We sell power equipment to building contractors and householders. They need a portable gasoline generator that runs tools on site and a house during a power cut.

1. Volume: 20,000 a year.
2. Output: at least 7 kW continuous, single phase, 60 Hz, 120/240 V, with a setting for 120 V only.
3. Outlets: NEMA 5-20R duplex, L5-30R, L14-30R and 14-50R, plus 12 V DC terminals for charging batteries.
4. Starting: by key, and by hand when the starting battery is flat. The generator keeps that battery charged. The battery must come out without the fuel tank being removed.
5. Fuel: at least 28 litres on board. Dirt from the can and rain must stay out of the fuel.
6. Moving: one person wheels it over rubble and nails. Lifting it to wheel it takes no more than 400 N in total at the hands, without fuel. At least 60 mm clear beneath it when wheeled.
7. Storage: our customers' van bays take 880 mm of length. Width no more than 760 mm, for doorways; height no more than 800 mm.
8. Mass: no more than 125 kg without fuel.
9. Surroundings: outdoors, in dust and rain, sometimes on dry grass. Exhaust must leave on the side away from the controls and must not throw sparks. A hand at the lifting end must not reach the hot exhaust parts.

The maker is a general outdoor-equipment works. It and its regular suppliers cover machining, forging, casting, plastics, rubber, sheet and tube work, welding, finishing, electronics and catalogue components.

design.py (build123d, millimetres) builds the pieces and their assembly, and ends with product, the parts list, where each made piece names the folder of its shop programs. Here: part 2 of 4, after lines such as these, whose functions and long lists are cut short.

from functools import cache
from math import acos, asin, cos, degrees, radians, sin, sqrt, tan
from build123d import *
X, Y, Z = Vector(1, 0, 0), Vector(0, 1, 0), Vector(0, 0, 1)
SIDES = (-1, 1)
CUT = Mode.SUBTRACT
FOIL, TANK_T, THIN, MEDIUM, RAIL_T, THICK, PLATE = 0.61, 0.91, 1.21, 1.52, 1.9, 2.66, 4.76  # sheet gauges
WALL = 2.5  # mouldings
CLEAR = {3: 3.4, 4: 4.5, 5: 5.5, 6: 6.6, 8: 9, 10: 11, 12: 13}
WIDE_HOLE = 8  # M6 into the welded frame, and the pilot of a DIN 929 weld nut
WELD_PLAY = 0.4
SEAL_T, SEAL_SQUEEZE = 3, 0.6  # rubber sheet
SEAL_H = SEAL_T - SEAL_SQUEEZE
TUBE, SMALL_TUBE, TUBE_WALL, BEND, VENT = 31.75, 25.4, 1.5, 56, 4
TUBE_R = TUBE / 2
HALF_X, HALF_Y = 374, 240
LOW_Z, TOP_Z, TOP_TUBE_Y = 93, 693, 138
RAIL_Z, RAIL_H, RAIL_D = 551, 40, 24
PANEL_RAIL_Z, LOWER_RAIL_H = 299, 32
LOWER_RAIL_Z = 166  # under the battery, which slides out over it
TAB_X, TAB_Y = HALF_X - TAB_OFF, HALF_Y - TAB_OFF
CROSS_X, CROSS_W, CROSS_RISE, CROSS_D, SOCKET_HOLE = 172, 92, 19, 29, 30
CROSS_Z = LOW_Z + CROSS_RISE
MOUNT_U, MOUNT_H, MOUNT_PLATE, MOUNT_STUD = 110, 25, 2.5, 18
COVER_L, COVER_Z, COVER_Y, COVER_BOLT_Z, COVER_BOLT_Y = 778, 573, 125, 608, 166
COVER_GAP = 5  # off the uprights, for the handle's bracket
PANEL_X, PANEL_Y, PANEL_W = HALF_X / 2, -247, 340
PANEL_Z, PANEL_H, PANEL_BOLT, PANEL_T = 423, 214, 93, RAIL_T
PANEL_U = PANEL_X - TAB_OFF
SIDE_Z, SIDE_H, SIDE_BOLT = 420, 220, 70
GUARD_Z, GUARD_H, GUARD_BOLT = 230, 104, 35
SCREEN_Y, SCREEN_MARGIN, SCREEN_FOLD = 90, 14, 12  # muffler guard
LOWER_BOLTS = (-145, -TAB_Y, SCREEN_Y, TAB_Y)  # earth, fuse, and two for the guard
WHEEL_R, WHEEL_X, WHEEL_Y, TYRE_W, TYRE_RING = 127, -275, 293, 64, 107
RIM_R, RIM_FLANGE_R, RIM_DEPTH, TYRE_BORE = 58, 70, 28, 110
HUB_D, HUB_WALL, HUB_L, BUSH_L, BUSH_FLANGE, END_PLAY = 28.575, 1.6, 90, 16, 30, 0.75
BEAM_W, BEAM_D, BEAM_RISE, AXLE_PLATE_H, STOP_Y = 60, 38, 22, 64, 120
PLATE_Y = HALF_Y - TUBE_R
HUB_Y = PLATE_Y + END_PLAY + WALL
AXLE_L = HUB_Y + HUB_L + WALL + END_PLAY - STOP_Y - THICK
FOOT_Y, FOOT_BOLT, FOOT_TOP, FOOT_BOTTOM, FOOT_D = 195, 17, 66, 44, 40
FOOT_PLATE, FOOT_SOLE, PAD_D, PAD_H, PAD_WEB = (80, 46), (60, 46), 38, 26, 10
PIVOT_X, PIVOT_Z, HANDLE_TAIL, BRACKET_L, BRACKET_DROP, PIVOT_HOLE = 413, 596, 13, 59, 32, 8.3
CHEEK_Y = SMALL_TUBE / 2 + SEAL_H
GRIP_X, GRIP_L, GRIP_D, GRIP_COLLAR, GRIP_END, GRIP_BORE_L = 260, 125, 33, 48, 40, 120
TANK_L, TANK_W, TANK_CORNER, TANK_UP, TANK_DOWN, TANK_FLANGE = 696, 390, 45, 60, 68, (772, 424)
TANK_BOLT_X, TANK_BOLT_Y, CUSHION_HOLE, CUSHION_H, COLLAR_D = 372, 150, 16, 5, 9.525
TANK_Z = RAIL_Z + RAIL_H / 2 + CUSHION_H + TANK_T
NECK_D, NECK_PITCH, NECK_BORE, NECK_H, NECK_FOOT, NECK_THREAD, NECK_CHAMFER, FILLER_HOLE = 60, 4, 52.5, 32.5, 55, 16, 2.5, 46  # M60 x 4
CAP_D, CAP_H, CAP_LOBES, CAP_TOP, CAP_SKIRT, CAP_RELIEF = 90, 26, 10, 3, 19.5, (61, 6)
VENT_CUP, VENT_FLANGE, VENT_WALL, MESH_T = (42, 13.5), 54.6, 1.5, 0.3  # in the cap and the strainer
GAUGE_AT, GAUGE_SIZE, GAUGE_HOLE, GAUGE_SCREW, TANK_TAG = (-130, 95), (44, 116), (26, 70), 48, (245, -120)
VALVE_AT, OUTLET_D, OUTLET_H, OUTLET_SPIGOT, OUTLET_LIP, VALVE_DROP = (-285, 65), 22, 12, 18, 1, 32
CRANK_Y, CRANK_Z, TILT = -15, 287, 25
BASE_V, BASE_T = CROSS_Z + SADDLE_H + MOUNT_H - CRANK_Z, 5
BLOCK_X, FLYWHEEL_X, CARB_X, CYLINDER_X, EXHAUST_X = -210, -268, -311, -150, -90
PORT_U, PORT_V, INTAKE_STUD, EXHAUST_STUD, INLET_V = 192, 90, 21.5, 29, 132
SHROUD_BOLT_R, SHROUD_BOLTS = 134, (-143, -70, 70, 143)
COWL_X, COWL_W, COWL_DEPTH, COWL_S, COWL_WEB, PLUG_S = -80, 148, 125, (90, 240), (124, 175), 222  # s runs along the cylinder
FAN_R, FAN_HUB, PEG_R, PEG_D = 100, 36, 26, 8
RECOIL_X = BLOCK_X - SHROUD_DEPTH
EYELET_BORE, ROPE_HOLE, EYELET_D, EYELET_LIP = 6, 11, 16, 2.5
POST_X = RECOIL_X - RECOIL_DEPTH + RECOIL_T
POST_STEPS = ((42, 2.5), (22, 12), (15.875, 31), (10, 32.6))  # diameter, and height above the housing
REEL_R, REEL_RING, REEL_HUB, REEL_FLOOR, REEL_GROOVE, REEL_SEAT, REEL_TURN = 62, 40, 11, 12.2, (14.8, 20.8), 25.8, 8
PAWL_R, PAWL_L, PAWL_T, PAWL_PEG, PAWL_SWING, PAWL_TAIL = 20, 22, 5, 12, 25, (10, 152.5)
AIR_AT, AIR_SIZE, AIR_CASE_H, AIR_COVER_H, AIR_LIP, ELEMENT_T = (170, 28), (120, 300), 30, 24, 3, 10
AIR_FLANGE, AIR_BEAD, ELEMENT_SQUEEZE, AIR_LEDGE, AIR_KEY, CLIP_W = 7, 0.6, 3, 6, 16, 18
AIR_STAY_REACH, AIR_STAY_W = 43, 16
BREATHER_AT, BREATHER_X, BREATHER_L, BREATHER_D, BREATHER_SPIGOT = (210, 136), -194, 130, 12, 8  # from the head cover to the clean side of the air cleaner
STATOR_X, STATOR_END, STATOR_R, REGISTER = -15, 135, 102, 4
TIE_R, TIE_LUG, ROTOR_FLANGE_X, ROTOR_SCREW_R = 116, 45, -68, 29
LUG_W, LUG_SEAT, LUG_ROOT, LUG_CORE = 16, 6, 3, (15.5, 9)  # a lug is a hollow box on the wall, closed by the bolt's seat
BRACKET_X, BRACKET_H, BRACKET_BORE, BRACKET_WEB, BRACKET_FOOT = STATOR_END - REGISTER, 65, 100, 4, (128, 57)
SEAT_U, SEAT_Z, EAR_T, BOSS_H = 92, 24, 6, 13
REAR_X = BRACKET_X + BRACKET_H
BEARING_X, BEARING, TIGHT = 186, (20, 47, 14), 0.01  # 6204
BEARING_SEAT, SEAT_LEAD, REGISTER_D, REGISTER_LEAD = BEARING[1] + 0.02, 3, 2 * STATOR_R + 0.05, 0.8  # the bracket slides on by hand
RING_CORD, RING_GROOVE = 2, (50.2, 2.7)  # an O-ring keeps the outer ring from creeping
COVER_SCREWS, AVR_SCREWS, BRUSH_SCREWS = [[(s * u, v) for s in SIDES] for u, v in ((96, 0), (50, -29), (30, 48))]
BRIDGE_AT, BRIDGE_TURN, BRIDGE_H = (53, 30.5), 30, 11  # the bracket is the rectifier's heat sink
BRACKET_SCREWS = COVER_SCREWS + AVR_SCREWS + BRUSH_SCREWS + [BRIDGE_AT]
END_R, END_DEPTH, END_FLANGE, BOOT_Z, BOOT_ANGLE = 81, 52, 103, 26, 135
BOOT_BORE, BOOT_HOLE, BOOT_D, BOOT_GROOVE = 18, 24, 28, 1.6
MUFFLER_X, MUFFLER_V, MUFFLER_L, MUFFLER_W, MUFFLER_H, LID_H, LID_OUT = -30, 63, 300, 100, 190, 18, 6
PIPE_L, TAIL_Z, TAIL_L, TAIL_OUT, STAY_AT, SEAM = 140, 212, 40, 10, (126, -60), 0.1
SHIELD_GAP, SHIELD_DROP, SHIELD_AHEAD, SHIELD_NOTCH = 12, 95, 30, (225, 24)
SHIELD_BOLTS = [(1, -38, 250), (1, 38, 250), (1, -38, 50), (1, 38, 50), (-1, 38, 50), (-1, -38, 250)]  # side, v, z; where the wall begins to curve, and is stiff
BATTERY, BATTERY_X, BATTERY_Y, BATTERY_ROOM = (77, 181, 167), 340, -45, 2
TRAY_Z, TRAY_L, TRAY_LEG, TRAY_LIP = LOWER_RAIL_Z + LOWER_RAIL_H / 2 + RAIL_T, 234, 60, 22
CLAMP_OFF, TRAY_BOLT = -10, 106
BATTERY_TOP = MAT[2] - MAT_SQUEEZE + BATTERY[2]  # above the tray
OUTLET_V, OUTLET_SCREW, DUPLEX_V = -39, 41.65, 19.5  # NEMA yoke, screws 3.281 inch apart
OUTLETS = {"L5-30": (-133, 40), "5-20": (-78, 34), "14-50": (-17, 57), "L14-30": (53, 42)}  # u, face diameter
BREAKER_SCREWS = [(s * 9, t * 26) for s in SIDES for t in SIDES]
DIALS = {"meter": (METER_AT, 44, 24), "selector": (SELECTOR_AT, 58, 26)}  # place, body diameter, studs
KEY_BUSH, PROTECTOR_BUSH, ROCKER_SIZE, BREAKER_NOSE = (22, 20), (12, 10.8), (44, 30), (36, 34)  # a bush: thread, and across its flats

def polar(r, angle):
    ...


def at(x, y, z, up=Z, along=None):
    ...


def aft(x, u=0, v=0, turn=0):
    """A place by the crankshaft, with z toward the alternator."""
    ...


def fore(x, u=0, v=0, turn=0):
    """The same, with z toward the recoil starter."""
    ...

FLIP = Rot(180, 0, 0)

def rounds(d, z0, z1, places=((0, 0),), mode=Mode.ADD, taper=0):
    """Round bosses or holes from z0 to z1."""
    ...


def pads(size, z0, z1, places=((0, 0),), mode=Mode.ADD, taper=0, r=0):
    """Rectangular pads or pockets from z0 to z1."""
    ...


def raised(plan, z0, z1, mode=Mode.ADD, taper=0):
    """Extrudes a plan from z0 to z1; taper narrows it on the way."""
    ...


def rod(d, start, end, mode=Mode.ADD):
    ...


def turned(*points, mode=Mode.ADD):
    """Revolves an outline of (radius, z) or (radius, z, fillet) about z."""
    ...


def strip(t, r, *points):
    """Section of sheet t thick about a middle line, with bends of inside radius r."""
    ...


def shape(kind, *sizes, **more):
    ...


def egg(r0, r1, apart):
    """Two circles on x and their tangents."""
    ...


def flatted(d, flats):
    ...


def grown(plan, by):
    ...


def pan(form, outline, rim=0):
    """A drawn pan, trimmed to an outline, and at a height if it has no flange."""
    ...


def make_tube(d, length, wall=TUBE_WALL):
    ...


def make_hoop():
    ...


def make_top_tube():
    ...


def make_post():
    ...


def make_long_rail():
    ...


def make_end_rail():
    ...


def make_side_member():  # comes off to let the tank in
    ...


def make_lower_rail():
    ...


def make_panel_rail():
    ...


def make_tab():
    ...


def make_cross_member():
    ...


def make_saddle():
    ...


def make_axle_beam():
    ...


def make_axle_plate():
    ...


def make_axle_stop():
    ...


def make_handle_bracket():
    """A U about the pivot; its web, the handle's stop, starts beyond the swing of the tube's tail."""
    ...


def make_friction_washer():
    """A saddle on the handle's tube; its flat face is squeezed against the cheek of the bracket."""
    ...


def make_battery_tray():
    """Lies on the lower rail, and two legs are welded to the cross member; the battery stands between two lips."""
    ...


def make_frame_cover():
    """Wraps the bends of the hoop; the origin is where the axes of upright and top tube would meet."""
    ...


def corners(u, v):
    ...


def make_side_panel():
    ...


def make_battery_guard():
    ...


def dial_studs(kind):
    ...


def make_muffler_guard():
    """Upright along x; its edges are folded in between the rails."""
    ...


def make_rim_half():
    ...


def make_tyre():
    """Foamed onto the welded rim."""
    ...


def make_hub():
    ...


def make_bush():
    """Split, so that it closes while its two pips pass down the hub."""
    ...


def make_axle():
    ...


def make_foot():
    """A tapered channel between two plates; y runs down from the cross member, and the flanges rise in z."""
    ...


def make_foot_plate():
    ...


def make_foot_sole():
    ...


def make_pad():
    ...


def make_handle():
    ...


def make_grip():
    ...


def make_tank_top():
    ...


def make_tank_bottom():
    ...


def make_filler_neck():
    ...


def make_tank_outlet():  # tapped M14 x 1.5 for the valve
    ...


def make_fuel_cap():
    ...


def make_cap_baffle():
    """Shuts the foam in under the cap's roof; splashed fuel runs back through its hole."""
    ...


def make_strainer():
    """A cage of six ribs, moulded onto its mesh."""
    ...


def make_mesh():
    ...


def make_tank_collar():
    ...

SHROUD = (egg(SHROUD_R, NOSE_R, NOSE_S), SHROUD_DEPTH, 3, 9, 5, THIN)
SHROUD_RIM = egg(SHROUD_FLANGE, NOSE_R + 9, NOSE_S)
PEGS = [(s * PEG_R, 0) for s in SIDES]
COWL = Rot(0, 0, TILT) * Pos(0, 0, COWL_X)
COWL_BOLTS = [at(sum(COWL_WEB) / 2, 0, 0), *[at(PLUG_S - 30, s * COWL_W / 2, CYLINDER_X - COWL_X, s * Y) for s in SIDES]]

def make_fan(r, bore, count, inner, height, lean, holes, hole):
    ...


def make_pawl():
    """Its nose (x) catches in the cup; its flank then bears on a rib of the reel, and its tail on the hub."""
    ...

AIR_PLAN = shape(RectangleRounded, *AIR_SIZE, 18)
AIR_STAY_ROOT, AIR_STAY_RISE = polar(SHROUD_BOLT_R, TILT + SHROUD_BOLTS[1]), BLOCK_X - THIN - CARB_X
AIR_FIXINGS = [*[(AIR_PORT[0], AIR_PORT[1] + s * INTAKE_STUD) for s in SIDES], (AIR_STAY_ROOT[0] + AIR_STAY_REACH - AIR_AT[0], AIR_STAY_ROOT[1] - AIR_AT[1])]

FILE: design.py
def make_air_stay():
    """From a bolt of the fan housing to the lower end of the air case."""
    reach, low, high = AIR_STAY_REACH, RAIL_T / 2, AIR_STAY_RISE - RAIL_T / 2
    with BuildPart() as p:
        extrude(Plane.XZ * strip(RAIL_T, RAIL_T, (0, low), (reach / 2, low), (reach / 2, high), (reach, high)), AIR_STAY_W / 2, both=True)
        for x, z, hole in ((0, 0, CLEAR[6]), (reach, AIR_STAY_RISE - RAIL_T, WIDE_HOLE)):
            rounds(AIR_STAY_W, z, z + RAIL_T, [(x, 0)])
            rounds(hole, z, z + RAIL_T, [(x, 0)], CUT)
    return p.part


def make_stay_cushion():
    return make_washer(COLLAR_D, AIR_STAY_W + 2, SEAL_T)


def make_air_element():  # oversize, so that its edge seals on the case
    with BuildPart() as p:
        raised(grown(AIR_PLAN, 1.5 - WALL), 0, ELEMENT_T)
    return p.part


def make_oval(bore, stud, hole, t):
    with BuildPart() as p:
        for a in (-90, 90):
            raised(Rot(0, 0, a) * egg(bore / 2 + 7.5, hole / 2 + 7.5, stud), 0, t)
        rounds(bore, 0, t, mode=CUT)
        rounds(hole, 0, t, [(0, s * stud) for s in SIDES], CUT)
    return p.part


def make_intake_gasket():
    return make_oval(26, INTAKE_STUD, COLLAR_D, SEAL_T)


def make_intake_collar():  # takes the nut's force past the plastic and the gasket
    return make_tube(COLLAR_D, WALL + SEAL_H)


# Alternator
ROTOR_SCREWS = [polar(ROTOR_SCREW_R, a) for a in (0, 120, 240)]
TIES = [polar(TIE_R, a) for a in (45, 135, 225, 315)]
RING_Z = BEARING_X + BEARING[2] / 2 - BRACKET_X
END_COVER = (shape(Circle, END_R), END_DEPTH, 0, 8, 4, TANK_T)
END_VENTS = [(u, v) for u in (-31, 31) for v in range(-36, 37, 12)]


def make_alternator_fan():
    return make_fan(92, 38.4, 14, 52, 24, 0, ROTOR_SCREWS, CLEAR[5])


def make_stator_cover():
    """An open ring on the stator, shut in between the engine and the rear bracket."""
    with BuildPart() as p:
        add(make_tube(2 * (STATOR_R + 0.05 + FOIL), BRACKET_X - STATOR_X - REGISTER - 0.5, FOIL))
        pads((SEAM, 10), 0, BRACKET_X - STATOR_X, [(0, -STATOR_R)], CUT)
    return p.part


def bracket_room():
    with BuildPart() as p:
        rounds(2 * BRACKET_BORE, 0, BRACKET_H - BRACKET_WEB, taper=1.5)
        fillet(p.edges().group_by(Axis.Z)[-1], 1.5)
    return p.part


def bracket_holes():
    """Cored: bearing seat, the lead-ins for bearing and stator, air windows, the lugs and bolt holes."""
    seat = BEARING_X - BRACKET_X
    with BuildPart() as p:
        rounds(BEARING[1] - 0.6, seat - 1, seat + BEARING[2], taper=2)
        rounds(BEARING[1] + 3, seat - SEAT_LEAD, seat + 1, taper=27)
        rounds(REGISTER_D + 2 * REGISTER_LEAD, 0, REGISTER, taper=45)
        rounds(40, BRACKET_H - BRACKET_WEB, BRACKET_H, [polar(55, a) for a in (0, 90, 180, 270)], taper=4)
        with BuildSketch() as cores, PolarLocations(TIE_R + (LUG_CORE[1] - LUG_CORE[0]) / 2, 4, 45):
            SlotOverall(*LUG_CORE)
        raised(cores.sketch, 0, TIE_LUG - LUG_SEAT, taper=1.2)
        rounds(7, TIE_LUG - LUG_SEAT, TIE_LUG, TIES, taper=2)
        rounds(3.7, BRACKET_H - BOSS_H, BRACKET_H, BRACKET_SCREWS, taper=2)
        rounds(10, 0, EAR_T, [STAY_AT], taper=4)
    return p.part


def bracket_casting():
    """Mouth on z = 0, with stock in the bearing seat and on the feet."""
    half, length = BRACKET_FOOT
    web, seat = BRACKET_H - BRACKET_WEB, BEARING_X - BRACKET_X
    with BuildPart() as p:
        with BuildSketch() as flange:
            Circle(STATOR_R + 5)
            Polygon((-half, BASE_V + 1), (half, BASE_V + 1), (half, BASE_V + 12), (95, -45), (-95, -45), (-half, BASE_V + 12), align=None)
            with Locations((STAY_AT[0] - 20, STAY_AT[1])):
                SlotCenterToCenter(40, 32)
        raised(flange.sketch, 0, EAR_T, taper=2)
        rounds(2 * BRACKET_BORE + 9, 0, BRACKET_H, taper=1)
        pads((2 * half + 2, BASE_T + 2.6), 0, length, [(0, BASE_V + BASE_T / 2)], taper=1, r=2)
        pads((5.5, 44), 0, length - 3, [(s * 52, BASE_V + 25) for s in SIDES], taper=1)
        with BuildSketch() as lugs, PolarLocations(TIE_R, 4, 45):
            Circle(LUG_W / 2)
            Rectangle(TIE_R - BRACKET_BORE - 1, LUG_W, align=(Align.MAX, Align.CENTER))
        raised(lugs.sketch, 0, TIE_LUG, taper=1)
        fillet(p.edges().filter_by_position(Axis.Z, TIE_LUG - 0.01, TIE_LUG + 0.01).sort_by(lambda edge: edge.center().length)[: len(TIES)], LUG_ROOT)
        add(bracket_room(), mode=CUT)
        rounds(BEARING[1] + 11, web, seat - SEAT_LEAD, taper=3)
        rounds(BEARING[1] + 11, BRACKET_H, seat + BEARING[2], taper=3)
        rounds(11, web, BRACKET_H - BOSS_H, BRACKET_SCREWS, taper=3)
        add(bracket_holes(), mode=CUT)
    return p.part


def make_rear_bracket():
    half = BRACKET_FOOT[0]
    with BuildPart() as p:
        add(bracket_casting())
        rounds(REGISTER_D, 0, REGISTER, mode=CUT)
        rounds(BEARING_SEAT, 0, 2 * BRACKET_H, mode=CUT)
        rounds(RING_GROOVE[0], RING_Z - RING_GROOVE[1] / 2, RING_Z + RING_GROOVE[1] / 2, mode=CUT)
        rounds(5, REGISTER, BRACKET_H, BRACKET_SCREWS, CUT)
        pads((4 * half, 10), 0, BRACKET_H, [(0, BASE_V - 5)], CUT)
        for s in SIDES:
            raised(Pos(s * (SEAT_U + 30), BASE_V + BASE_T + 6.35) * shape(SlotCenterToCenter, 60, 12.7), SEAT_Z, BRACKET_H, CUT)  # seat of the nut
            rod(CLEAR[10], (s * MOUNT_U, BASE_V, CROSS_X - BRACKET_X), (s * MOUNT_U, BASE_V + BASE_T, CROSS_X - BRACKET_X), CUT)
    return p.part


def make_end_cover():
    with BuildPart() as p:
        pan(END_COVER, shape(Circle, END_FLANGE))
        with BuildSketch(), Locations(*END_VENTS):
            SlotOverall(54, 6)
        extrude(amount=END_DEPTH, mode=CUT)
        rounds(CLEAR[5], 0, TANK_T, COVER_SCREWS, CUT)
        rod(BOOT_HOLE, (0, 0, BOOT_Z), (*polar(END_FLANGE, BOOT_ANGLE), BOOT_Z), CUT)
    return p.part


# Muffler
MUFFLER_BORE = shape(SlotOverall, MUFFLER_H - 2 * THIN, MUFFLER_W - 2 * THIN, rotation=90)
MUFFLER_LID = (grown(MUFFLER_BORE, -WELD_PLAY / 2), LID_H + 7, 0, 4, 5, THIN)
PIPE_V = PORT_V - MUFFLER_V
BAFFLE_HOLES = [(u, v) for u in (-20, 0, 20) for v in (-60, -40, -20)]


def make_muffler_body():
    with BuildPart() as p:
        with BuildSketch():
            SlotOverall(MUFFLER_H, MUFFLER_W, rotation=90)
            add(MUFFLER_BORE, mode=CUT)
            with Locations((MUFFLER_W / 2, -24)):
                Rectangle(10, SEAM, mode=CUT)
        extrude(amount=MUFFLER_L)
        rod(TUBE + WELD_PLAY, (0, 0, TAIL_Z), (MUFFLER_W, 0, TAIL_Z), CUT)
    return p.part


def make_muffler_end():
    with BuildPart() as p:
        pan(MUFFLER_LID, grown(MUFFLER_LID[0], 1), MUFFLER_LID[1] - LID_H)
    return p.part


def make_muffler_lid(d, places):
    with BuildPart() as p:
        add(make_muffler_end())
        rounds(d, 0, MUFFLER_LID[1], places, CUT)
    return p.part


def make_muffler_cap():
    return make_muffler_lid(TUBE + WELD_PLAY, [(0, PIPE_V)])


def make_baffle():
    return make_muffler_lid(12, BAFFLE_HOLES)


def make_exhaust_pipe():
    return make_tube(TUBE, PIPE_L)


def make_tail_pipe():
    return make_tube(TUBE, TAIL_L)


def make_exhaust_flange():
    return make_oval(TUBE + WELD_PLAY, EXHAUST_STUD, CLEAR[8], PLATE)


def make_exhaust_gasket():
    return make_oval(30, EXHAUST_STUD, CLEAR[8], THIN)

def make_muffler_stay():
    """A blade that carries the muffler on edge, at its baffle, and gives along the pipe as the exhaust grows hot."""
    x, y = PORT_U - MUFFLER_W / 2 - STAY_AT[0] - THICK / 2, MUFFLER_V - STAY_AT[1]
    with BuildPart() as p:
        extrude(Plane.XZ.offset(-y) * strip(THICK, THICK, (-16, THICK / 2), (x, THICK / 2), (x, 45)), 20, both=True)
        pads((26, y + 14), 0, THICK, [(-3, y / 2 - 7)])
        rounds(CLEAR[8], 0, THICK, mode=CUT)
    return p.part


def make_heat_shield():
    """Bright sheet over pipe and muffler, between them and the tank, the battery and a hand; notched for the stay."""
    r, (length, v) = MUFFLER_W / 2 + SHIELD_GAP, SHIELD_NOTCH
    with BuildPart() as p:
        with BuildSketch():
            SlotCenterToCenter(2 * MUFFLER_H, 2 * (r + TANK_T), rotation=90)
            SlotCenterToCenter(2 * MUFFLER_H, 2 * r, rotation=90, mode=CUT)
        add(Pos(0, -(MUFFLER_H + MUFFLER_W) / 2, -SHIELD_AHEAD) * extrude(amount=MUFFLER_L + SHIELD_AHEAD, mode=Mode.PRIVATE))
        split(bisect_by=Plane.XZ.offset(SHIELD_DROP), keep=Keep.BOTTOM)
        pads((10, 200), -SHIELD_AHEAD, length, [(-r, v - 100)], CUT)
        rod(TUBE, (0, 0, TAIL_Z), (2 * r, 0, TAIL_Z), CUT)
        for s, v, z in SHIELD_BOLTS:
            rod(WIDE_HOLE, (0, v, z), (2 * s * r, v, z), CUT)
    return p.part


ARRESTER_T = 1


def make_spark_arrester():
    """Slides into the tail pipe; a bolt of the shield holds its lug."""
    d, lug = TUBE - 2 * TUBE_WALL - 0.3, Vector(SHIELD_BOLTS[0][2] - TAIL_Z, -SHIELD_BOLTS[0][1])
    with BuildPart() as p:
        raised(Rot(0, 0, X.get_angle(lug)) * egg(20, 9, lug.length), 0, ARRESTER_T)
        rounds(d, -90, 12)
        rounds(d - 2 * ARRESTER_T, ARRESTER_T - 90, 12, mode=CUT)
        for size in ((2 * d, 14), (14, 2 * d)):
            pads(size, -86, -TAIL_L - 6, mode=CUT)  # open windows for its woven screen
        rounds(CLEAR[6], 0, ARRESTER_T, [lug], CUT)
    return p.part


# Standard parts
HEX = {3: 5.5, 4: 7, 5: 8, 6: 10, 8: 13, 10: 15, 12: 18, 14: 21}
FLANGE = {5: 11.8, 6: 14.2, 8: 18, 10: 22, 14: 30}
PITCH = {3: 0.5, 4: 0.7, 5: 0.8, 6: 1, 8: 1.25, 10: 1.5, 12: 1.75, 14: 1.5}


def hexagon(flats, z0, z1):
    raised(shape(RegularPolygon, flats / 2, 6, major_radius=False), z0, z1)


@cache
def make_flange_bolt(d, length):
    with BuildPart() as p:
        rounds(FLANGE[d], 0, 0.2 * d)
        hexagon(HEX[d], 0, d)
        rounds(d, -length, 0)
    return p.part


@cache
def make_nut(d, h, flats=None, flange=0, ring=0):
    with BuildPart() as p:
        hexagon(flats or HEX[d], 0, h)
        if flange:
            rounds(flange, 0, 0.2 * d)
        if ring:
            rounds(HEX[d] - 1, h, ring)
        rounds(d, 0, h + ring, mode=CUT)
    return p.part


def make_flange_nut(d):
    return make_nut(d, d, flange=FLANGE[d])


def make_washer(bore, outside, t):
    return make_tube(outside, t, (outside - bore) / 2)


def make_pan_screw(d, length, head, h):
    with BuildPart() as p:
        turned((0, -length), (d / 2, -length), (d / 2, 0), (head / 2, 0), (head / 2, h, h / 2), (0, h))
        for size in ((d, d / 5), (d / 5, d)):
            pads(size, h / 2, h, mode=CUT)
    return p.part


def make_grommet(bore, hole, outside, t, lip):
    with BuildPart() as p:
        turned((bore / 2, -lip), (outside / 2, -lip), (outside / 2, 0), (hole / 2, 0), (hole / 2, t), (outside / 2, t), (outside / 2, t + lip), (bore / 2, t + lip))
    return p.part


def make_eyelet(t):
    """Rounded, so that the rope runs over it."""
    lip, bore, hole, r = EYELET_LIP, EYELET_BORE / 2, ROPE_HOLE / 2, EYELET_D / 2
    with BuildPart() as p:
        turned((bore, -lip, 3), (r, -lip), (r, 0), (hole, 0), (hole, t), (r, t), (r, t + lip), (bore, t + lip, 3))
    return p.part


def make_weld_boss(d, outside, h, depth):
    with BuildPart() as p:
        rounds(outside, 0, h)
        rounds(d, 0, depth, mode=CUT)
    return p.part


def make_o_ring(bore, cord):
    with BuildPart() as p:
        Torus((bore + cord) / 2, cord / 2)
    return p.part


def make_weld_tab():
    with BuildPart() as p:
        extrude(Plane.XZ * strip(0.8, 0.8, (-10, 0.4), (0, 0.4), (0, 11)), 3.15, both=True)
    return p.part


FUSE_TAGS = [(24, 21, 8), (40, 21, 8)]


def make_fuse_holder():
    with BuildPart() as p:
        pads((30, 16), 0, 2, [(6, 0)], r=3)
        pads((32, 30), 0, 16, [(32, 0)], r=3)
        for x, y, z in FUSE_TAGS:
            rod(4, (x, 0, z), (x, y, z))
        rounds(CLEAR[6], 0, 2, mode=CUT)
    return p.part


def make_mount():
    with BuildPart() as p:
        turned((0, MOUNT_PLATE), (24, MOUNT_PLATE), (19, MOUNT_H / 2, 6), (24, MOUNT_H - MOUNT_PLATE), (0, MOUNT_H - MOUNT_PLATE))
    return p.part


def make_mount_stud():
    with BuildPart() as p:
        rounds(48, -MOUNT_PLATE, 0)
        rounds(10, 0, MOUNT_STUD)
    return p.part


# Bought units, outsides only
ENGINE_TAGS = {"battery": (-60, 165, -100), "start": (-85, 160, -100), "stop": (-92, 40, -120), "idle": (-92, 20, -120), "idle return": (-92, 0, -120), "earth": (-92, 40, -160)}
STATOR_TAGS = [polar(70, a) for a in (173, 178, 183, 188, 10, 14, -10, -6, -2, 2, 168, 193)]
WINDING_X = STATOR_END + 23
COWL_THREADS = [[(COWL * seat * Pos(0, 0, -TANK_T - z)).position for z in (0, 10)] for seat in COWL_BOLTS]


def make_engine():
    """Crankcase, cylinder, head, carburettor and starter motor; z along the crankshaft."""
    bell = STATOR_X + REGISTER
    cylinder = Rot(0, 0, TILT) * Pos(0, 0, CYLINDER_X) * Rot(0, 90, 0)
    with BuildPart() as top:
        rounds(96, 60, 190)
        for s in range(110, 180, 11):
            pads((112, 116), s, s + 3, r=14)
        pads((108, 104), 185, 240, r=14)
        pads((3, 136), 185, 240, [(x, 0) for x in range(-48, 49, 12)])
        pads((84, 80), 240, 260, r=22, taper=8)
        rod(20, (0, 0, PLUG_S), (0, 78, PLUG_S))
    with BuildPart() as p:
        raised(Rot(0, 0, TILT) * SHROUD_RIM, BLOCK_X, BLOCK_X + 4)
        raised(Rot(0, 0, TILT) * (grown(SHROUD[0], -2) & Pos(140, 0) * shape(Rectangle, 80, 128)), BLOCK_X, BLOCK_X + 4, CUT)  # cooling air to the fins
        rounds(16, BLOCK_X, BLOCK_X + 14, [polar(SHROUD_BOLT_R, TILT + a) for a in SHROUD_BOLTS])
        pads((176, 220), BLOCK_X + 4, -88, [(0, -15)], r=34)
        pads((190, 228), -96, -88, [(0, -15)], r=38)  # joint of the crankcase cover
        pads((12, 4), BLOCK_X + 4, -88, [(-88, v) for v in (-90, -62, -48, -22, 62)])
        pads((2 * MOUNT_U + 36, BASE_T), -CROSS_X - 28, -CROSS_X + 28, [(0, BASE_V + BASE_T / 2)])
        pads((170, 30), -CROSS_X - 28, -100, [(0, BASE_V + 15)])
        add(cylinder * top.part)
        add([COWL * seat * Pos(0, 0, -TANK_T) * FLIP * make_weld_boss(6, 14, 24, 10) for seat in COWL_BOLTS])
        rounds(2 * STATOR_R + 12, -88, bell)
        rounds(22, bell - 30, bell, TIES)
        rounds(194, -80, bell, mode=CUT)
        rounds(2 * STATOR_R, STATOR_X, bell, mode=CUT)
        pads((7, 40), -72, -46, [(u, s * 100) for u in range(-42, 43, 14) for s in SIDES], CUT)
        rounds(64, BLOCK_X + 4, -100, [(-55, 118)])  # starter motor and relay
        pads((50, 30), -160, -100, [(-70, 156)], r=6)
        rod(30, (-80, -30, -108), (-112, -10, -108))  # dipstick
        rod(16, (-80, -106, -150), (-98, -106, -150))  # drain plug
        for name, (u, v, x) in ENGINE_TAGS.items():
            rod(6, (u + 5, v, x), (u - 4, v, x)) if u < -88 else rod(6, (u, v, x), (u, v, x + 8))
        rounds(BREATHER_SPIGOT, BREATHER_X - 14, CYLINDER_X, [BREATHER_AT])
        rounds(BREATHER_SPIGOT - 2, BREATHER_X - 14, CYLINDER_X, [BREATHER_AT], CUT)
        port = [(PORT_U, PORT_V)]
        rounds(34, CARB_X, BLOCK_X + 10, port)  # carburettor, bowl, fuel inlet and choke dashpot
        rod(38, (PORT_U, PORT_V, VALVE_AT[0]), (PORT_U, PORT_V - 60, VALVE_AT[0]))
        rod(6, (PORT_U, PORT_V, VALVE_AT[0]), (PORT_U, INLET_V, VALVE_AT[0]))
        rod(12, (PORT_U, PORT_V, -245), (PORT_U, 165, -245))
        rod(46, (PORT_U, 165, -245), (PORT_U, 188, -245))
        raised(Pos(*port[0]) * shape(SlotOverall, 68, 42, rotation=90), CARB_X, CARB_X + 6)
        raised(Pos(*port[0]) * shape(SlotOverall, 80, 44, rotation=90), -110, EXHAUST_X)
        rounds(6, CARB_X - 12, CARB_X, [(PORT_U, PORT_V + s * INTAKE_STUD) for s in SIDES])
        rounds(8, EXHAUST_X, EXHAUST_X + 16, [(PORT_U, PORT_V + s * EXHAUST_STUD) for s in SIDES])
        rounds(24, CARB_X, CARB_X + 50, port, CUT)
        rod(3.5, (PORT_U, PORT_V, VALVE_AT[0]), (PORT_U, INLET_V, VALVE_AT[0]), CUT)
        rounds(28, EXHAUST_X - 30, EXHAUST_X, port, CUT)
        rounds(35.1, BLOCK_X, bell, mode=CUT)
        rounds(6, BLOCK_X, BLOCK_X + 14, [polar(SHROUD_BOLT_R, TILT + a) for a in SHROUD_BOLTS], CUT)
        rounds(6, bell - 30, bell, TIES, CUT)
        for ends in COWL_THREADS:
            rod(6, *ends, CUT)
        for s in SIDES:
            rod(CLEAR[10], (s * MOUNT_U, BASE_V, -CROSS_X), (s * MOUNT_U, BASE_V + BASE_T, -CROSS_X), CUT)
    return p.part


TAPER = [(12.8, ROTOR_FLANGE_X - 2), (10, ROTOR_FLANGE_X + 26)]  # 1:5


def make_crankshaft():
    """With its flywheel."""
    hub = FLYWHEEL_X - WALL
    with BuildPart() as p:
        turned((0, hub - 18), (7, hub - 18), (7, hub), (FAN_HUB / 2, hub), (FAN_HUB / 2, FLYWHEEL_X), (FAN_R, FLYWHEEL_X), (FAN_R, BLOCK_X - 8), (20, BLOCK_X - 8), (20, BLOCK_X - 0.2),
               (17.5, BLOCK_X - 0.2), (17.5, -80), (TAPER[0][0], -80), *TAPER, (5, TAPER[1][1]), (5, -95), (0, -95))
        rounds(PEG_D, hub - 4, FLYWHEEL_X, PEGS)
    return p.part


def make_rotor():
    with BuildPart() as p:
        rounds(120, STATOR_X, STATOR_END)
        pads((130, 76), STATOR_X, STATOR_END, mode=Mode.INTERSECT)
        pads((64, 92), STATOR_X - 18, STATOR_END + 18, r=14)
        rounds(38, TAPER[0][1], WINDING_X)
        rounds(76, ROTOR_FLANGE_X, ROTOR_FLANGE_X + 6)
        rounds(26, WINDING_X, BEARING_X)
        for x in (162, 174):
            rounds(42, x, x + 9)  # slip rings
        rounds(BEARING[0] + TIGHT, BEARING_X, BEARING_X + BEARING[2])
        turned((0, TAPER[0][1]), *TAPER, (10, TAPER[1][1] + 3), (5.5, TAPER[1][1] + 3), (5.5, 210), (0, 210), mode=CUT)
        rounds(5, ROTOR_FLANGE_X, ROTOR_FLANGE_X + 6, ROTOR_SCREWS, CUT)
    return p.part


def make_stator():
    with BuildPart() as p:
        rounds(2 * STATOR_R, STATOR_X, STATOR_END)
        turned((64, STATOR_X - 23, 5), (92, STATOR_X - 23, 9), (92, WINDING_X, 9), (64, WINDING_X, 2))
        rounds(121.2, STATOR_X - 30, WINDING_X, mode=CUT)
        rounds(3, WINDING_X, WINDING_X + 6, STATOR_TAGS)
    return p.part


BRUSH_TAGS, AVR_TAGS = [(-5, 46), (5, 46)], [polar(68, a) for a in range(250, 291, 8)]


def make_brush_holder():
    with BuildPart() as p:
        pads((74, 14), 0, 4, [(0, BRUSH_SCREWS[0][1])], r=5)
        pads((16, 12), 160 - REAR_X, 0, [(0, 46)])
        for x in (164, 176):
            pads((6, 19), x - REAR_X, x + 5 - REAR_X, [(0, 30.5)])
        rounds(3, 4, 10, BRUSH_TAGS)
        rounds(CLEAR[5], 0, 4, BRUSH_SCREWS, CUT)
    return p.part


def make_regulator():
    with BuildPart() as p:
        with BuildSketch(Plane(Plane.XZ.location * Rot(0, 222, 0))):
            with Locations((56, 11)):
                RectangleRounded(34, 22, 2)
            with Locations(*[(r, 22) for r in (45, 51, 57, 63)]):
                Rectangle(3, 8, mode=CUT)
        revolve(axis=Axis.Z, revolution_arc=96)
        for s, screw in zip(SIDES, AVR_SCREWS):
            raised(Pos(*screw) * shape(SlotCenterPoint, (-s * 4, -7), (0, 0), 14), 0, 4)
        rounds(3, 22, 28, AVR_TAGS)
        rounds(CLEAR[5], 0, 4, AVR_SCREWS, CUT)
    return p.part


BATTERY_TAGS = [(26, s * 76) for s in SIDES]


def make_battery():
    with BuildPart() as p:
        pads(BATTERY[:2], 0, BATTERY[2])
        fillet(p.edges(), 3)
        rounds(10, BATTERY[2], BATTERY[2] + 6, BATTERY_TAGS)
    return p.part


def make_gauge():
    with BuildPart() as p:
        pads(GAUGE_SIZE, 0, 3, r=10)
        pads((34, 76), 3, 11, r=8, taper=15)
        pads((18, 54), 9, 11, mode=CUT, r=3)
        rounds(4, -100, 0)
        rod(22, (0, -24, -100), (0, 24, -100))  # float
        rounds(CLEAR[5], 0, 3, [(0, s * GAUGE_SCREW) for s in SIDES], CUT)
    return p.part


def make_valve():
    """About the axis of its plug, x."""
    with BuildPart() as p:
        turned((0, -30), (7, -30), (11, -14), (11, VALVE_DROP - 10), (7, VALVE_DROP - 10), (7, VALVE_DROP + OUTLET_H), (0, VALVE_DROP + OUTLET_H))
        add(Pos(0, 0, VALVE_DROP - 10) * make_nut(8, 10, 19))
        rod(28, (-13, 0, 0), (13, 0, 0))
        rod(6, (0, 0, 0), (0, 32, 0))
        rod(12, (-13, 0, 0), (9, 0, 0), CUT)
        rod(3.5, (0, 0, 0), (0, 32, 0), CUT)
        rounds(3.5, 0, VALVE_DROP + OUTLET_H, mode=CUT)
    return p.part


def make_valve_lever():
    with BuildPart() as p:
        rod(11.95, (-16, 0, 0), (8.9, 0, 0))
        rod(18, (-21, 0, 0), (-13.1, 0, 0))
        pads((7, 6), -30, 0, [(-17.5, 0)], r=2)
        rod(3.5, (0, -1.7, 0), (0, 8, 0), CUT)
        rounds(3.5, 0, 8, mode=CUT)
    return p.part


VALVE_Z = TANK_Z - TANK_DOWN - OUTLET_H - VALVE_DROP
HOSE = [(VALVE_AT[0], VALVE_AT[1] + 18, VALVE_Z), (VALVE_AT[0], CRANK_Y + PORT_U, VALVE_Z), (VALVE_AT[0], CRANK_Y + PORT_U, CRANK_Z + INLET_V - 14)]


def make_hose():
    with BuildPart() as p:
        with BuildLine():
            FilletPolyline(*[Vector(point) - Vector(HOSE[0]) for point in HOSE], radius=35)
        with BuildSketch(Plane.XZ):
            Circle(5)
            Circle(2.8, mode=CUT)
        sweep()
    return p.part


def make_air_clip():
    jaw = [(8, WALL + AIR_BEAD + 0.25), (-2.1, WALL + AIR_BEAD + 0.25), (-3.3, WALL + 0.1), (-5.5, WALL + 1.4)]
    with BuildPart() as p:
        extrude(Plane.XZ * strip(0.5, 0.3, *[(x, -z) for x, z in jaw[::-1]], *jaw), CLIP_W / 2, both=True)
    return p.part


def make_spring():
    """Half circles that grow from the post to the reel the way the rope turns it, so that a pull winds it up; a hook at each end."""
    radii = [11.6 + k for k in range(29)]
    with BuildPart() as p:
        with BuildSketch():
            for k, (a, b) in enumerate(zip(radii, radii[1:])):
                s = (-1) ** k
                with Locations((s * (a - b) / 2, 0)):
                    add(make_half_ring((a + b) / 2, 0.6), rotation=90 - 90 * s)
            for x0, x1 in ((8.2, radii[0] + 0.3), (radii[-1] - 0.3, REEL_RING + 4)):
                with Locations(((x0 + x1) / 2, 0)):
                    Rectangle(x1 - x0, 0.6)
        extrude(amount=8)
    return p.part


def make_half_ring(r, t):
    with BuildSketch() as ring:
        Circle(r + t / 2)
        Circle(r - t / 2, mode=CUT)
        split(bisect_by=Plane.XZ, keep=Keep.BOTTOM)
    return ring.sketch


# Panel devices stand on the panel's back (z = 0); each has a depth, and tags there
TAGS = {"key": (34, {"BAT": (-8, 6), "ST": (8, 6), "IG": (-8, -6), "E": (8, -6)}), "protector": (30, {"in": (0, 8), "out": (0, -8)}), "rocker": (22, {"in": (-10, 0), "out": (10, 0)}),
        "breaker": (40, {"in 1": (-9, 22), "in 2": (9, 22), "out 1": (-9, -22), "out 2": (9, -22)}), "meter": (26, {"1": (-10, 0), "2": (10, 0)}), "post": (12, {"1": (0, 0)}),
        "twin protector": (30, {"in 1": (-7, 8), "in 2": (7, 8), "out 1": (-7, -8), "out 2": (7, -8)}), "outlet": (32, {"X": (-10, 0), "Y": (10, 0), "N": (0, -12), "G": (0, 12)}),
        "bridge": (-BRIDGE_H, {"~1": (-9, -9), "~2": (9, 9), "+": (-9, 9), "-": (9, -9)}), "bar": (-12, {k: (9 * k - 27, 0) for k in range(7)}),
        "sensor": (-14, {"in 1": (8, -10), "in 2": (20, -10), "out 1": (8, 10), "out 2": (20, 10), "~1": (-8, -10), "~2": (-20, -10), "idle": (-8, 10), "return": (-20, 10)})}
SELECTOR_DEPTH = 68  # three decks, with their terminals at the side
SELECTOR_TAGS = {name: Rot(0, 0, a) * Pos(DIALS["selector"][1] / 2 - 5, 0, -z) * Rot(0, 90, 0) for name, (a, z) in {
    "1": (160, 62), "3": (200, 62), "4": (220, 62), "L2": (180, 62), "N": (220, 44), "Y in": (160, 44), "Y out": (190, 44)}.items()}


def tags(kind, without=""):
    depth, places = TAGS[kind]
    rounds(4, -depth, -depth - (6 if depth > 0 else -6), [p for name, p in places.items() if name != without])


def make_key_switch():
    with BuildPart() as p:
        rounds(30, -TAGS["key"][0], 0)
        raised(flatted(*KEY_BUSH), 0, 7)
        rounds(14.1, -10, 7, mode=CUT)
        tags("key")
    return p.part


def make_key():
    with BuildPart() as p:
        rounds(14, -10, 8)
        pads((2, 7), 8, 14)
        rod(20, (-2, 0, 22), (2, 0, 22))
    return p.part


def make_protector(kind, width):
    with BuildPart() as p:
        pads((width, 28), -TAGS[kind][0], 0, r=2)
        raised(flatted(*PROTECTOR_BUSH), 0, 8)
        turned((0, 8), (4.5, 8), (4.5, 13, 1.5), (0, 13))
        tags(kind)
    return p.part


def make_rocker_switch():
    w, h = ROCKER_SIZE
    with BuildPart() as p:
        pads(ROCKER_SIZE, -TAGS["rocker"][0], PANEL_T, r=1)
        pads((w + 4, h + 5), PANEL_T, PANEL_T + 3, r=1.5)
        pads((w + 1.3, 10), 0, -6, taper=5)  # barbs
        pads((w - 2, 14), -6, PANEL_T + 3, mode=CUT)
        tags("rocker")
    return p.part


def make_rocker():
    with BuildPart() as p:
        pads((ROCKER_SIZE[0] - 5, 13.8), -2, 7, r=1)
    return p.part


def make_breaker():
    with BuildPart() as p:
        pads((38, 62), -TAGS["breaker"][0], 0, r=2)
        pads(BREAKER_NOSE, 0, 6, r=1)
        pads((10, 24), -5, 6, [(s * 9, 0) for s in SIDES], CUT)
        rounds(3, -9, 0, BREAKER_SCREWS, CUT)
        tags("breaker")
    return p.part


def make_toggle():
    with BuildPart() as p:
        pads((9.8, 5), -2, 16, [(s * 9, 0) for s in SIDES])
        rod(8, (-16, 0, 17), (16, 0, 17))
    return p.part


def dial(kind, size, h, r, depth):
    pads(size, PANEL_T, PANEL_T + h, r=r)
    rounds(DIALS[kind][1], -depth, PANEL_T)
    rounds(4, -7, PANEL_T, dial_studs(kind))


def make_meter():
    with BuildPart() as p:
        dial("meter", (60, 58), 10, 2, TAGS["meter"][0])
        tags("meter")
        pads((53, 33), PANEL_T + 5, PANEL_T + 10, [(0, 9)], CUT)
        pads((56, 36), PANEL_T + 8.5, PANEL_T + 10, [(0, 9)], CUT)
        rounds(2.05, PANEL_T, PANEL_T + 5, [(0, -5)], CUT)
        rounds(6, PANEL_T + 10, PANEL_T + 11, [(0, -19)])
        with BuildSketch(Plane.XY.offset(PANEL_T + 5)), Locations((0, -5)), PolarLocations(26, 7, 45, 90, endpoint=True):
            Rectangle(4, 0.8)
        extrude(amount=-0.3, mode=CUT)
    return p.part


def make_meter_glass():
    with BuildPart() as p:
        pads((56, 36), PANEL_T + 8.5, PANEL_T + 10, [(0, 9)])
    return p.part


def make_needle():
    with BuildPart() as p:
        rounds(2, 0, 7)
        pads((0.9, 26), 6, 7, [(0, 13)])
    return p.part

def make_selector():
    with BuildPart() as p:
        dial("selector", (64, 64), 5, 8, SELECTOR_DEPTH)
        turned((24, 2 - SELECTOR_DEPTH), (30, 2 - SELECTOR_DEPTH), (30, -40), (24, -40), mode=CUT)
        for place in SELECTOR_TAGS.values():
            rod(5, (place * Pos(0, 0, -1)).position, (place * Pos(0, 0, 4)).position)
        rounds(6.1, -6, PANEL_T + 5, mode=CUT)
    return p.part


def make_selector_knob():
    with BuildPart() as p:
        rounds(6, -11, 0.3)
        rounds(32, 0.3, 7, taper=8)
        for a, length in ((90, 18), (-90, 25)):
            raised(Rot(0, 0, a) * egg(8, 3, length), 0.3, 20)
    return p.part


def outlet_faces(kind):
    return [(0, s * DUPLEX_V) for s in SIDES] if kind == "5-20" else [(0, 0)]


def make_outlet(kind):
    d, faces = OUTLETS[kind][1], outlet_faces(kind)
    with BuildPart() as p:
        pads((14, 2 * OUTLET_SCREW + 12), -3, 0, r=3)
        pads((d + 3, d + 3 + 2 * faces[-1][1] - 6 * (len(faces) - 1)), -TAGS["outlet"][0], 0, r=8)
        rounds(d, -3, 4, faces)
        with BuildSketch(Plane.XY.offset(4)), Locations(*faces):
            if kind[0] == "L":  # NEMA locking blades lie on arcs; the earth's has a hook
                with PolarLocations(0, 4 if "14" in kind else 3, 90):
                    SlotArc(Edge.make_circle(12.5, start_angle=-26, end_angle=26), 2.6)
                with Locations((5, 9)):
                    Rectangle(2.6, 5)
            else:
                big = kind == "14-50"
                with Locations(*([(-14.3, 0), (14.3, 0), (0, -15)] if big else [(-6.35, 4), (6.35, 4)])):
                    Rectangle(*((3.6, 14) if big else (2.2, 8)))
                with Locations((0, 16) if big else (0, -8)):
                    Circle(3.6 if big else 2.7)
                if not big:
                    with Locations((-9.5, 4)):
                        Rectangle(7.5, 2.2)  # NEMA 5-20: the neutral is a T
        extrude(amount=-18, mode=CUT)
        rounds(4, -12, 0, [(0, s * OUTLET_SCREW) for s in SIDES], CUT)
        tags("outlet", "" if "14" in kind else "Y")
    return p.part


def make_dc_post():
    with BuildPart() as p:
        turned((0, -TAGS["post"][0]), (5, -TAGS["post"][0]), (5, PANEL_T), (8, PANEL_T), (8, 6), (7, 6), (6.5, 20, 1.5), (2, 20), (2, 8), (0, 8))
        tags("post")
    return p.part


def make_module(kind, size, screw):
    """Stands on two bosses of the panel case."""
    screws = [(s * screw, 0) for s in SIDES]
    with BuildPart() as p:
        pads(size, 0, -TAGS[kind][0], r=2)
        rounds(11, 0, 3, screws)
        rounds(9, 3, 20, screws, CUT)
        rounds(CLEAR[4], 0, 3, screws, CUT)
        tags(kind)
    return p.part


def make_rectifier():
    with BuildPart() as p:
        pads((28.5, 28.5), 0, BRIDGE_H, r=2)
        rounds(5.3, 0, BRIDGE_H, mode=CUT)
        tags("bridge")
    return p.part


if __name__ == "__main__":
    halves = [Rot(0, 0, 0), Rot(0, 0, 180)]
    wheels = [at(WHEEL_X, 0, WHEEL_R, s * Y, -s * X) for s in SIDES]
    handles = [Pos(PIVOT_X, s * HALF_Y, PIVOT_Z) for s in SIDES]
    feet = [at(CROSS_X, s * (FOOT_Y + FOOT_D / 2), CROSS_Z - THICK, -s * Y, -s * X) for s in SIDES]
    foot_bolts = [(CROSS_X + t * FOOT_BOLT, s * FOOT_Y) for s in SIDES for t in SIDES]
    mounts = [(s * CROSS_X, CRANK_Y + t * MOUNT_U) for s in SIDES for t in SIDES]
    tank_bolts, tank_top, tank_floor = corners(TANK_BOLT_X, TANK_BOLT_Y), TANK_Z + TANK_UP, TANK_Z - TANK_DOWN
    gauge_screws = [(GAUGE_AT[0], GAUGE_AT[1] + s * GAUGE_SCREW) for s in SIDES]
    cap_z = tank_top + NECK_H + SEAL_H + VENT_WALL + CAP_TOP
    cover_tabs = [half * place for half in halves for s in SIDES for place in (at(s * TAB_X, -HALF_Y - TUBE_R - COVER_GAP, COVER_BOLT_Z, -Y, -s * X), at(s * TAB_X, -COVER_BOLT_Y, TOP_Z + TUBE_R, Z, -s * X))]
    panels = [(-PANEL_X, SIDE_Z, SIDE_BOLT, 0, THIN), (PANEL_X, GUARD_Z, GUARD_BOLT, 0, THIN), (PANEL_X, PANEL_Z, PANEL_BOLT, WALL, PANEL_T)]
    panel_tabs = [(at(x + u, PANEL_Y + back, z + v, -Y, X if u < 0 else -X), back + t) for x, z, bolt_v, back, t in panels for u, v in corners(PANEL_U, bolt_v)]
    end_x, rail_top = HALF_X + RAIL_D / 2, RAIL_Z + RAIL_H / 2
    tabs = [*cover_tabs, *[place for place, _ in panel_tabs], *[at(end_x - RAIL_T, s * TAB_Y, RAIL_Z, X, -s * Y) for s in SIDES]]
    lower_bolts = [at(end_x, y, LOWER_RAIL_Z, X) for y in LOWER_BOLTS]
    air_stay = fore(BLOCK_X - THIN, *AIR_STAY_ROOT)
    air_seats = [fore(CARB_X, AIR_AT[0] + u, AIR_AT[1] + v) for u, v in AIR_FIXINGS]
    battery_bolts = [Pos(BATTERY_X + CLAMP_OFF, BATTERY_Y + s * TRAY_BOLT, TRAY_Z) for s in SIDES]
    nut_seats = [*tabs, *[Pos(x, y, rail_top) for x, y in tank_bolts], at(end_x, SCREEN_Y, RAIL_Z, X), *lower_bolts, *battery_bolts, air_seats[2]]
    pivot_sides = [place * at(0, 0, 0, s * Y) for place in handles for s in SIDES]
    rectifier, tank_tab = aft(REAR_X, *BRIDGE_AT, BRIDGE_TURN), at(*TANK_TAG, tank_floor, -Z)
    recoil, reel = fore(RECOIL_X), aft(POST_X, turn=REEL_TURN)
    pawls = [reel * Rot(0, 0, a) * Pos(PAWL_R, 0, REEL_SEAT) * Rot(0, 0, 90) for a in (0, 180)]
    post_top, drag_x = POST_X + POST_STEPS[3][1], POST_X + POST_STEPS[2][1]
    cup_x, air_x = FLYWHEEL_X - WALL, CARB_X - SEAL_H - AIR_CASE_H
    lid_z, shaft_end, flange_x = MUFFLER_LID[1] - LID_OUT, BEARING_X + BEARING[2], EXHAUST_X + THIN
    muffler, stay, strainer = aft(MUFFLER_X, PORT_U, MUFFLER_V), aft(BRACKET_X + EAR_T, *STAY_AT), Pos(0, 0, tank_top + VENT_WALL) * FLIP
    shield_bolts = [muffler * at(s * (MUFFLER_W / 2 + SHIELD_GAP), v, z, s * X) for s, v, z in SHIELD_BOLTS]
    end_boot = aft(REAR_X + BOOT_Z, turn=BOOT_ANGLE) * Pos(END_R - 2, 0, 0) * Rot(0, 90, 0)
    battery_top = TRAY_Z + BATTERY_TOP
    battery_pads = [*[at(BATTERY_X + s * (BATTERY[0] / 2 + BATTERY_ROOM), BATTERY_Y, TRAY_Z + TRAY_LIP - 8, -s * X) for s in SIDES],
                    *[at(BATTERY_X + CLAMP_OFF, BATTERY_Y + s * (BATTERY[1] / 2 + BATTERY_ROOM), battery_top - 10, -s * Y) for s in SIDES]]

    hoop, top_tube, long_rail, tab, cross, saddle = make_hoop(), make_top_tube(), make_long_rail(), make_tab(), make_cross_member(), make_saddle()
    axle_plate, axle_stop, bracket, cover = make_axle_plate(), make_axle_stop(), make_handle_bracket(), make_frame_cover()
    rim, tyre, hub, bush, axle, foot, pad, handle, grip = make_rim_half(), make_tyre(), make_hub(), make_bush(), make_axle(), make_foot(), make_pad(), make_handle(), make_grip()
    collar, pawl, mount, mount_stud, air_clip = make_tank_collar(), make_pawl(), make_mount(), make_mount_stud(), make_air_clip()
    protector, dc_post, cushion = make_protector("protector", 15), make_dc_post(), make_grommet(COLLAR_D, CUSHION_HOLE, 19, 2 * TANK_T, CUSHION_H)
    m5, m6, wide_washer, axle_washer = make_flange_bolt(5, 12), make_flange_bolt(6, 12), make_washer(6.4, 18, 1.6), make_washer(13, 24, 2.5)
    weld_nut, boot, hose_clip, protector_nut = make_nut(6, 5, 11), make_grommet(BOOT_BORE, BOOT_HOLE, BOOT_D, BOOT_GROOVE, 2), make_washer(10, 11.6, 7), make_washer(12, 19, 4)
    m3_screw, m4_screw, m5_screw, tapping = make_pan_screw(3, 8, 5.6, 2.4), make_pan_screw(4, 10, 8, 3.1), make_pan_screw(5, 12, 9.5, 3.7), make_pan_screw(4.2, 13, 8, 3.4)

    assembly = Compound(children=[
        *[half * Pos(0, -HALF_Y, LOW_Z) * hoop for half in halves],  # Hoop
        *[at(-HALF_X, s * TOP_TUBE_Y, TOP_Z, s * Y) * top_tube for s in SIDES],  # Top tube
        at(0, -HALF_Y, LOW_Z, X, Z) * make_post(),  # Post-1
        *[half * at(0, -HALF_Y - RAIL_D / 2, RAIL_Z, -Y) * long_rail for half in halves],  # Long rail
        at(PANEL_X, -HALF_Y - RAIL_D / 2, PANEL_RAIL_Z, -Y) * make_panel_rail(),  # Panel rail-1
        at(-end_x, 0, RAIL_Z, -X, -Y) * make_end_rail(),  # End rail-1
        at(end_x, 0, LOWER_RAIL_Z, X) * make_lower_rail(),  # Lower rail-1
        at(end_x, 0, RAIL_Z, X) * make_side_member(),  # Side member-1
        *[place * tab for place in tabs],  # Tab
        *[place * Pos(0, 0, -RAIL_T) * FLIP * weld_nut for place in nut_seats],  # Weld nut
        *[at(s * CROSS_X, 0, CROSS_Z, Z, Y) * cross for s in SIDES],  # Cross member
        *[at(x, y, CROSS_Z, Z, Y) * saddle for x, y in mounts],  # Saddle
        at(WHEEL_X, 0, WHEEL_R + BEAM_RISE, Z, Y) * make_axle_beam(),  # Axle beam-1
        *[place * Pos(0, 0, PLATE_Y) * axle_plate for place in wheels],  # Axle plate
        *[place * Pos(0, 0, STOP_Y) * axle_stop for place in wheels],  # Axle stop
        *[place * bracket for place in handles],  # Handle bracket
        Pos(BATTERY_X, BATTERY_Y, TRAY_Z) * make_battery_tray(),  # Battery tray-1
        *[half * Pos(0, -HALF_Y, TOP_Z) * cover for half in halves],  # Frame cover
        *[place * Pos(0, 0, THIN) * m6 for place in cover_tabs],  # Cover bolt
        at(-PANEL_X, PANEL_Y, SIDE_Z, -Y) * make_side_panel(),  # Side panel-1
        at(PANEL_X, PANEL_Y, GUARD_Z, -Y) * make_battery_guard(),  # Battery guard-1
        *[place * Pos(0, 0, grip_length) * m6 for place, grip_length in panel_tabs],  # Panel bolt
        at(end_x + THIN, (SCREEN_Y + TAB_Y) / 2, (LOWER_RAIL_Z + RAIL_Z) / 2, X, Z) * make_muffler_guard(),  # Muffler guard-1
        at(end_x, -TAB_Y, RAIL_Z, X) * m6,  # Guard bolt-1
        *[at(end_x + THIN, y, z, X) * m6 for y in (SCREEN_Y, TAB_Y) for z in (LOWER_RAIL_Z, RAIL_Z)],  # Guard bolt
        lower_bolts[0] * m6,  # Earth bolt-1
        lower_bolts[1] * make_fuse_holder(),  # Fuse holder-1
        lower_bolts[1] * Pos(0, 0, 2) * m6,  # Fuse bolt-1

        *[place * Pos(0, 0, STOP_Y + THICK) * axle for place in wheels],  # Axle
        *[place * Pos(0, 0, WHEEL_Y) * side * Pos(0, 0, -RIM_DEPTH) * rim for place in wheels for side in (Rot(), FLIP)],  # Rim half
        *[place * Pos(0, 0, WHEEL_Y) * tyre for place in wheels],  # Tyre
        *[place * Pos(0, 0, HUB_Y) * hub for place in wheels],  # Hub
        *[place * end * bush for place in wheels for end in (Pos(0, 0, HUB_Y), Pos(0, 0, HUB_Y + HUB_L) * FLIP)],  # Bush
        *[place * end * axle_washer for place in wheels for end in (Pos(0, 0, STOP_Y) * FLIP, Pos(0, 0, STOP_Y + THICK + AXLE_L))],  # Axle washer
        *[place * end * Pos(0, 0, 2.5) * make_nut(12, 10.8, ring=14.4) for place in wheels for end in (Pos(0, 0, STOP_Y) * FLIP, Pos(0, 0, STOP_Y + THICK + AXLE_L))],  # Axle nut
        *[place * foot for place in feet],  # Foot
        *[Pos(CROSS_X, s * FOOT_Y, CROSS_Z - 2 * THICK) * make_foot_plate() for s in SIDES],  # Foot plate
        *[Pos(CROSS_X, s * FOOT_Y, PAD_H) * make_foot_sole() for s in SIDES],  # Foot sole
        *[at(CROSS_X, s * FOOT_Y, PAD_H, -Z) * pad for s in SIDES],  # Pad
        *[at(CROSS_X, s * FOOT_Y, PAD_H - PAD_WEB, -Z) * make_flange_bolt(8, 25) for s in SIDES],  # Pad bolt
        *[Pos(CROSS_X, s * FOOT_Y, PAD_H + THICK) * make_flange_nut(8) for s in SIDES],  # Pad nut
        *[Pos(x, y, CROSS_Z) * make_flange_bolt(8, 16) for x, y in foot_bolts],  # Foot bolt
        *[at(x, y, CROSS_Z - 2 * THICK, -Z) * make_flange_nut(8) for x, y in foot_bolts],  # Foot nut
        *[place * handle for place in handles],  # Handle
        *[place * at(GRIP_X, 0, 0, X) * grip for place in handles],  # Grip
        *[place * make_friction_washer() for place in pivot_sides],  # Friction washer
        *[place * at(0, s * (CHEEK_Y + PLATE), 0, s * Y) * make_flange_bolt(8, 55) for s, place in zip(SIDES, handles)],  # Handle bolt

        *[place * at(0, -s * (CHEEK_Y + PLATE), 0, -s * Y) * make_nut(8, 6.8, ring=9.2) for s, place in zip(SIDES, handles)],  # Handle nut

        Pos(0, 0, TANK_Z) * make_tank_top(),  # Tank top-1
        Pos(0, 0, TANK_Z) * FLIP * make_tank_bottom(),  # Tank bottom-1
        Pos(0, 0, tank_top) * make_filler_neck(),  # Filler neck-1
        at(*VALVE_AT, tank_floor, -Z) * make_tank_outlet(),  # Tank outlet-1
        strainer * make_strainer(),  # Strainer-1
        strainer * make_mesh(),  # Strainer mesh-1
        Pos(0, 0, cap_z) * make_fuel_cap(),  # Fuel cap-1
        at(0, 0, cap_z - CAP_TOP, -Z) * make_cap_baffle(),  # Cap baffle-1
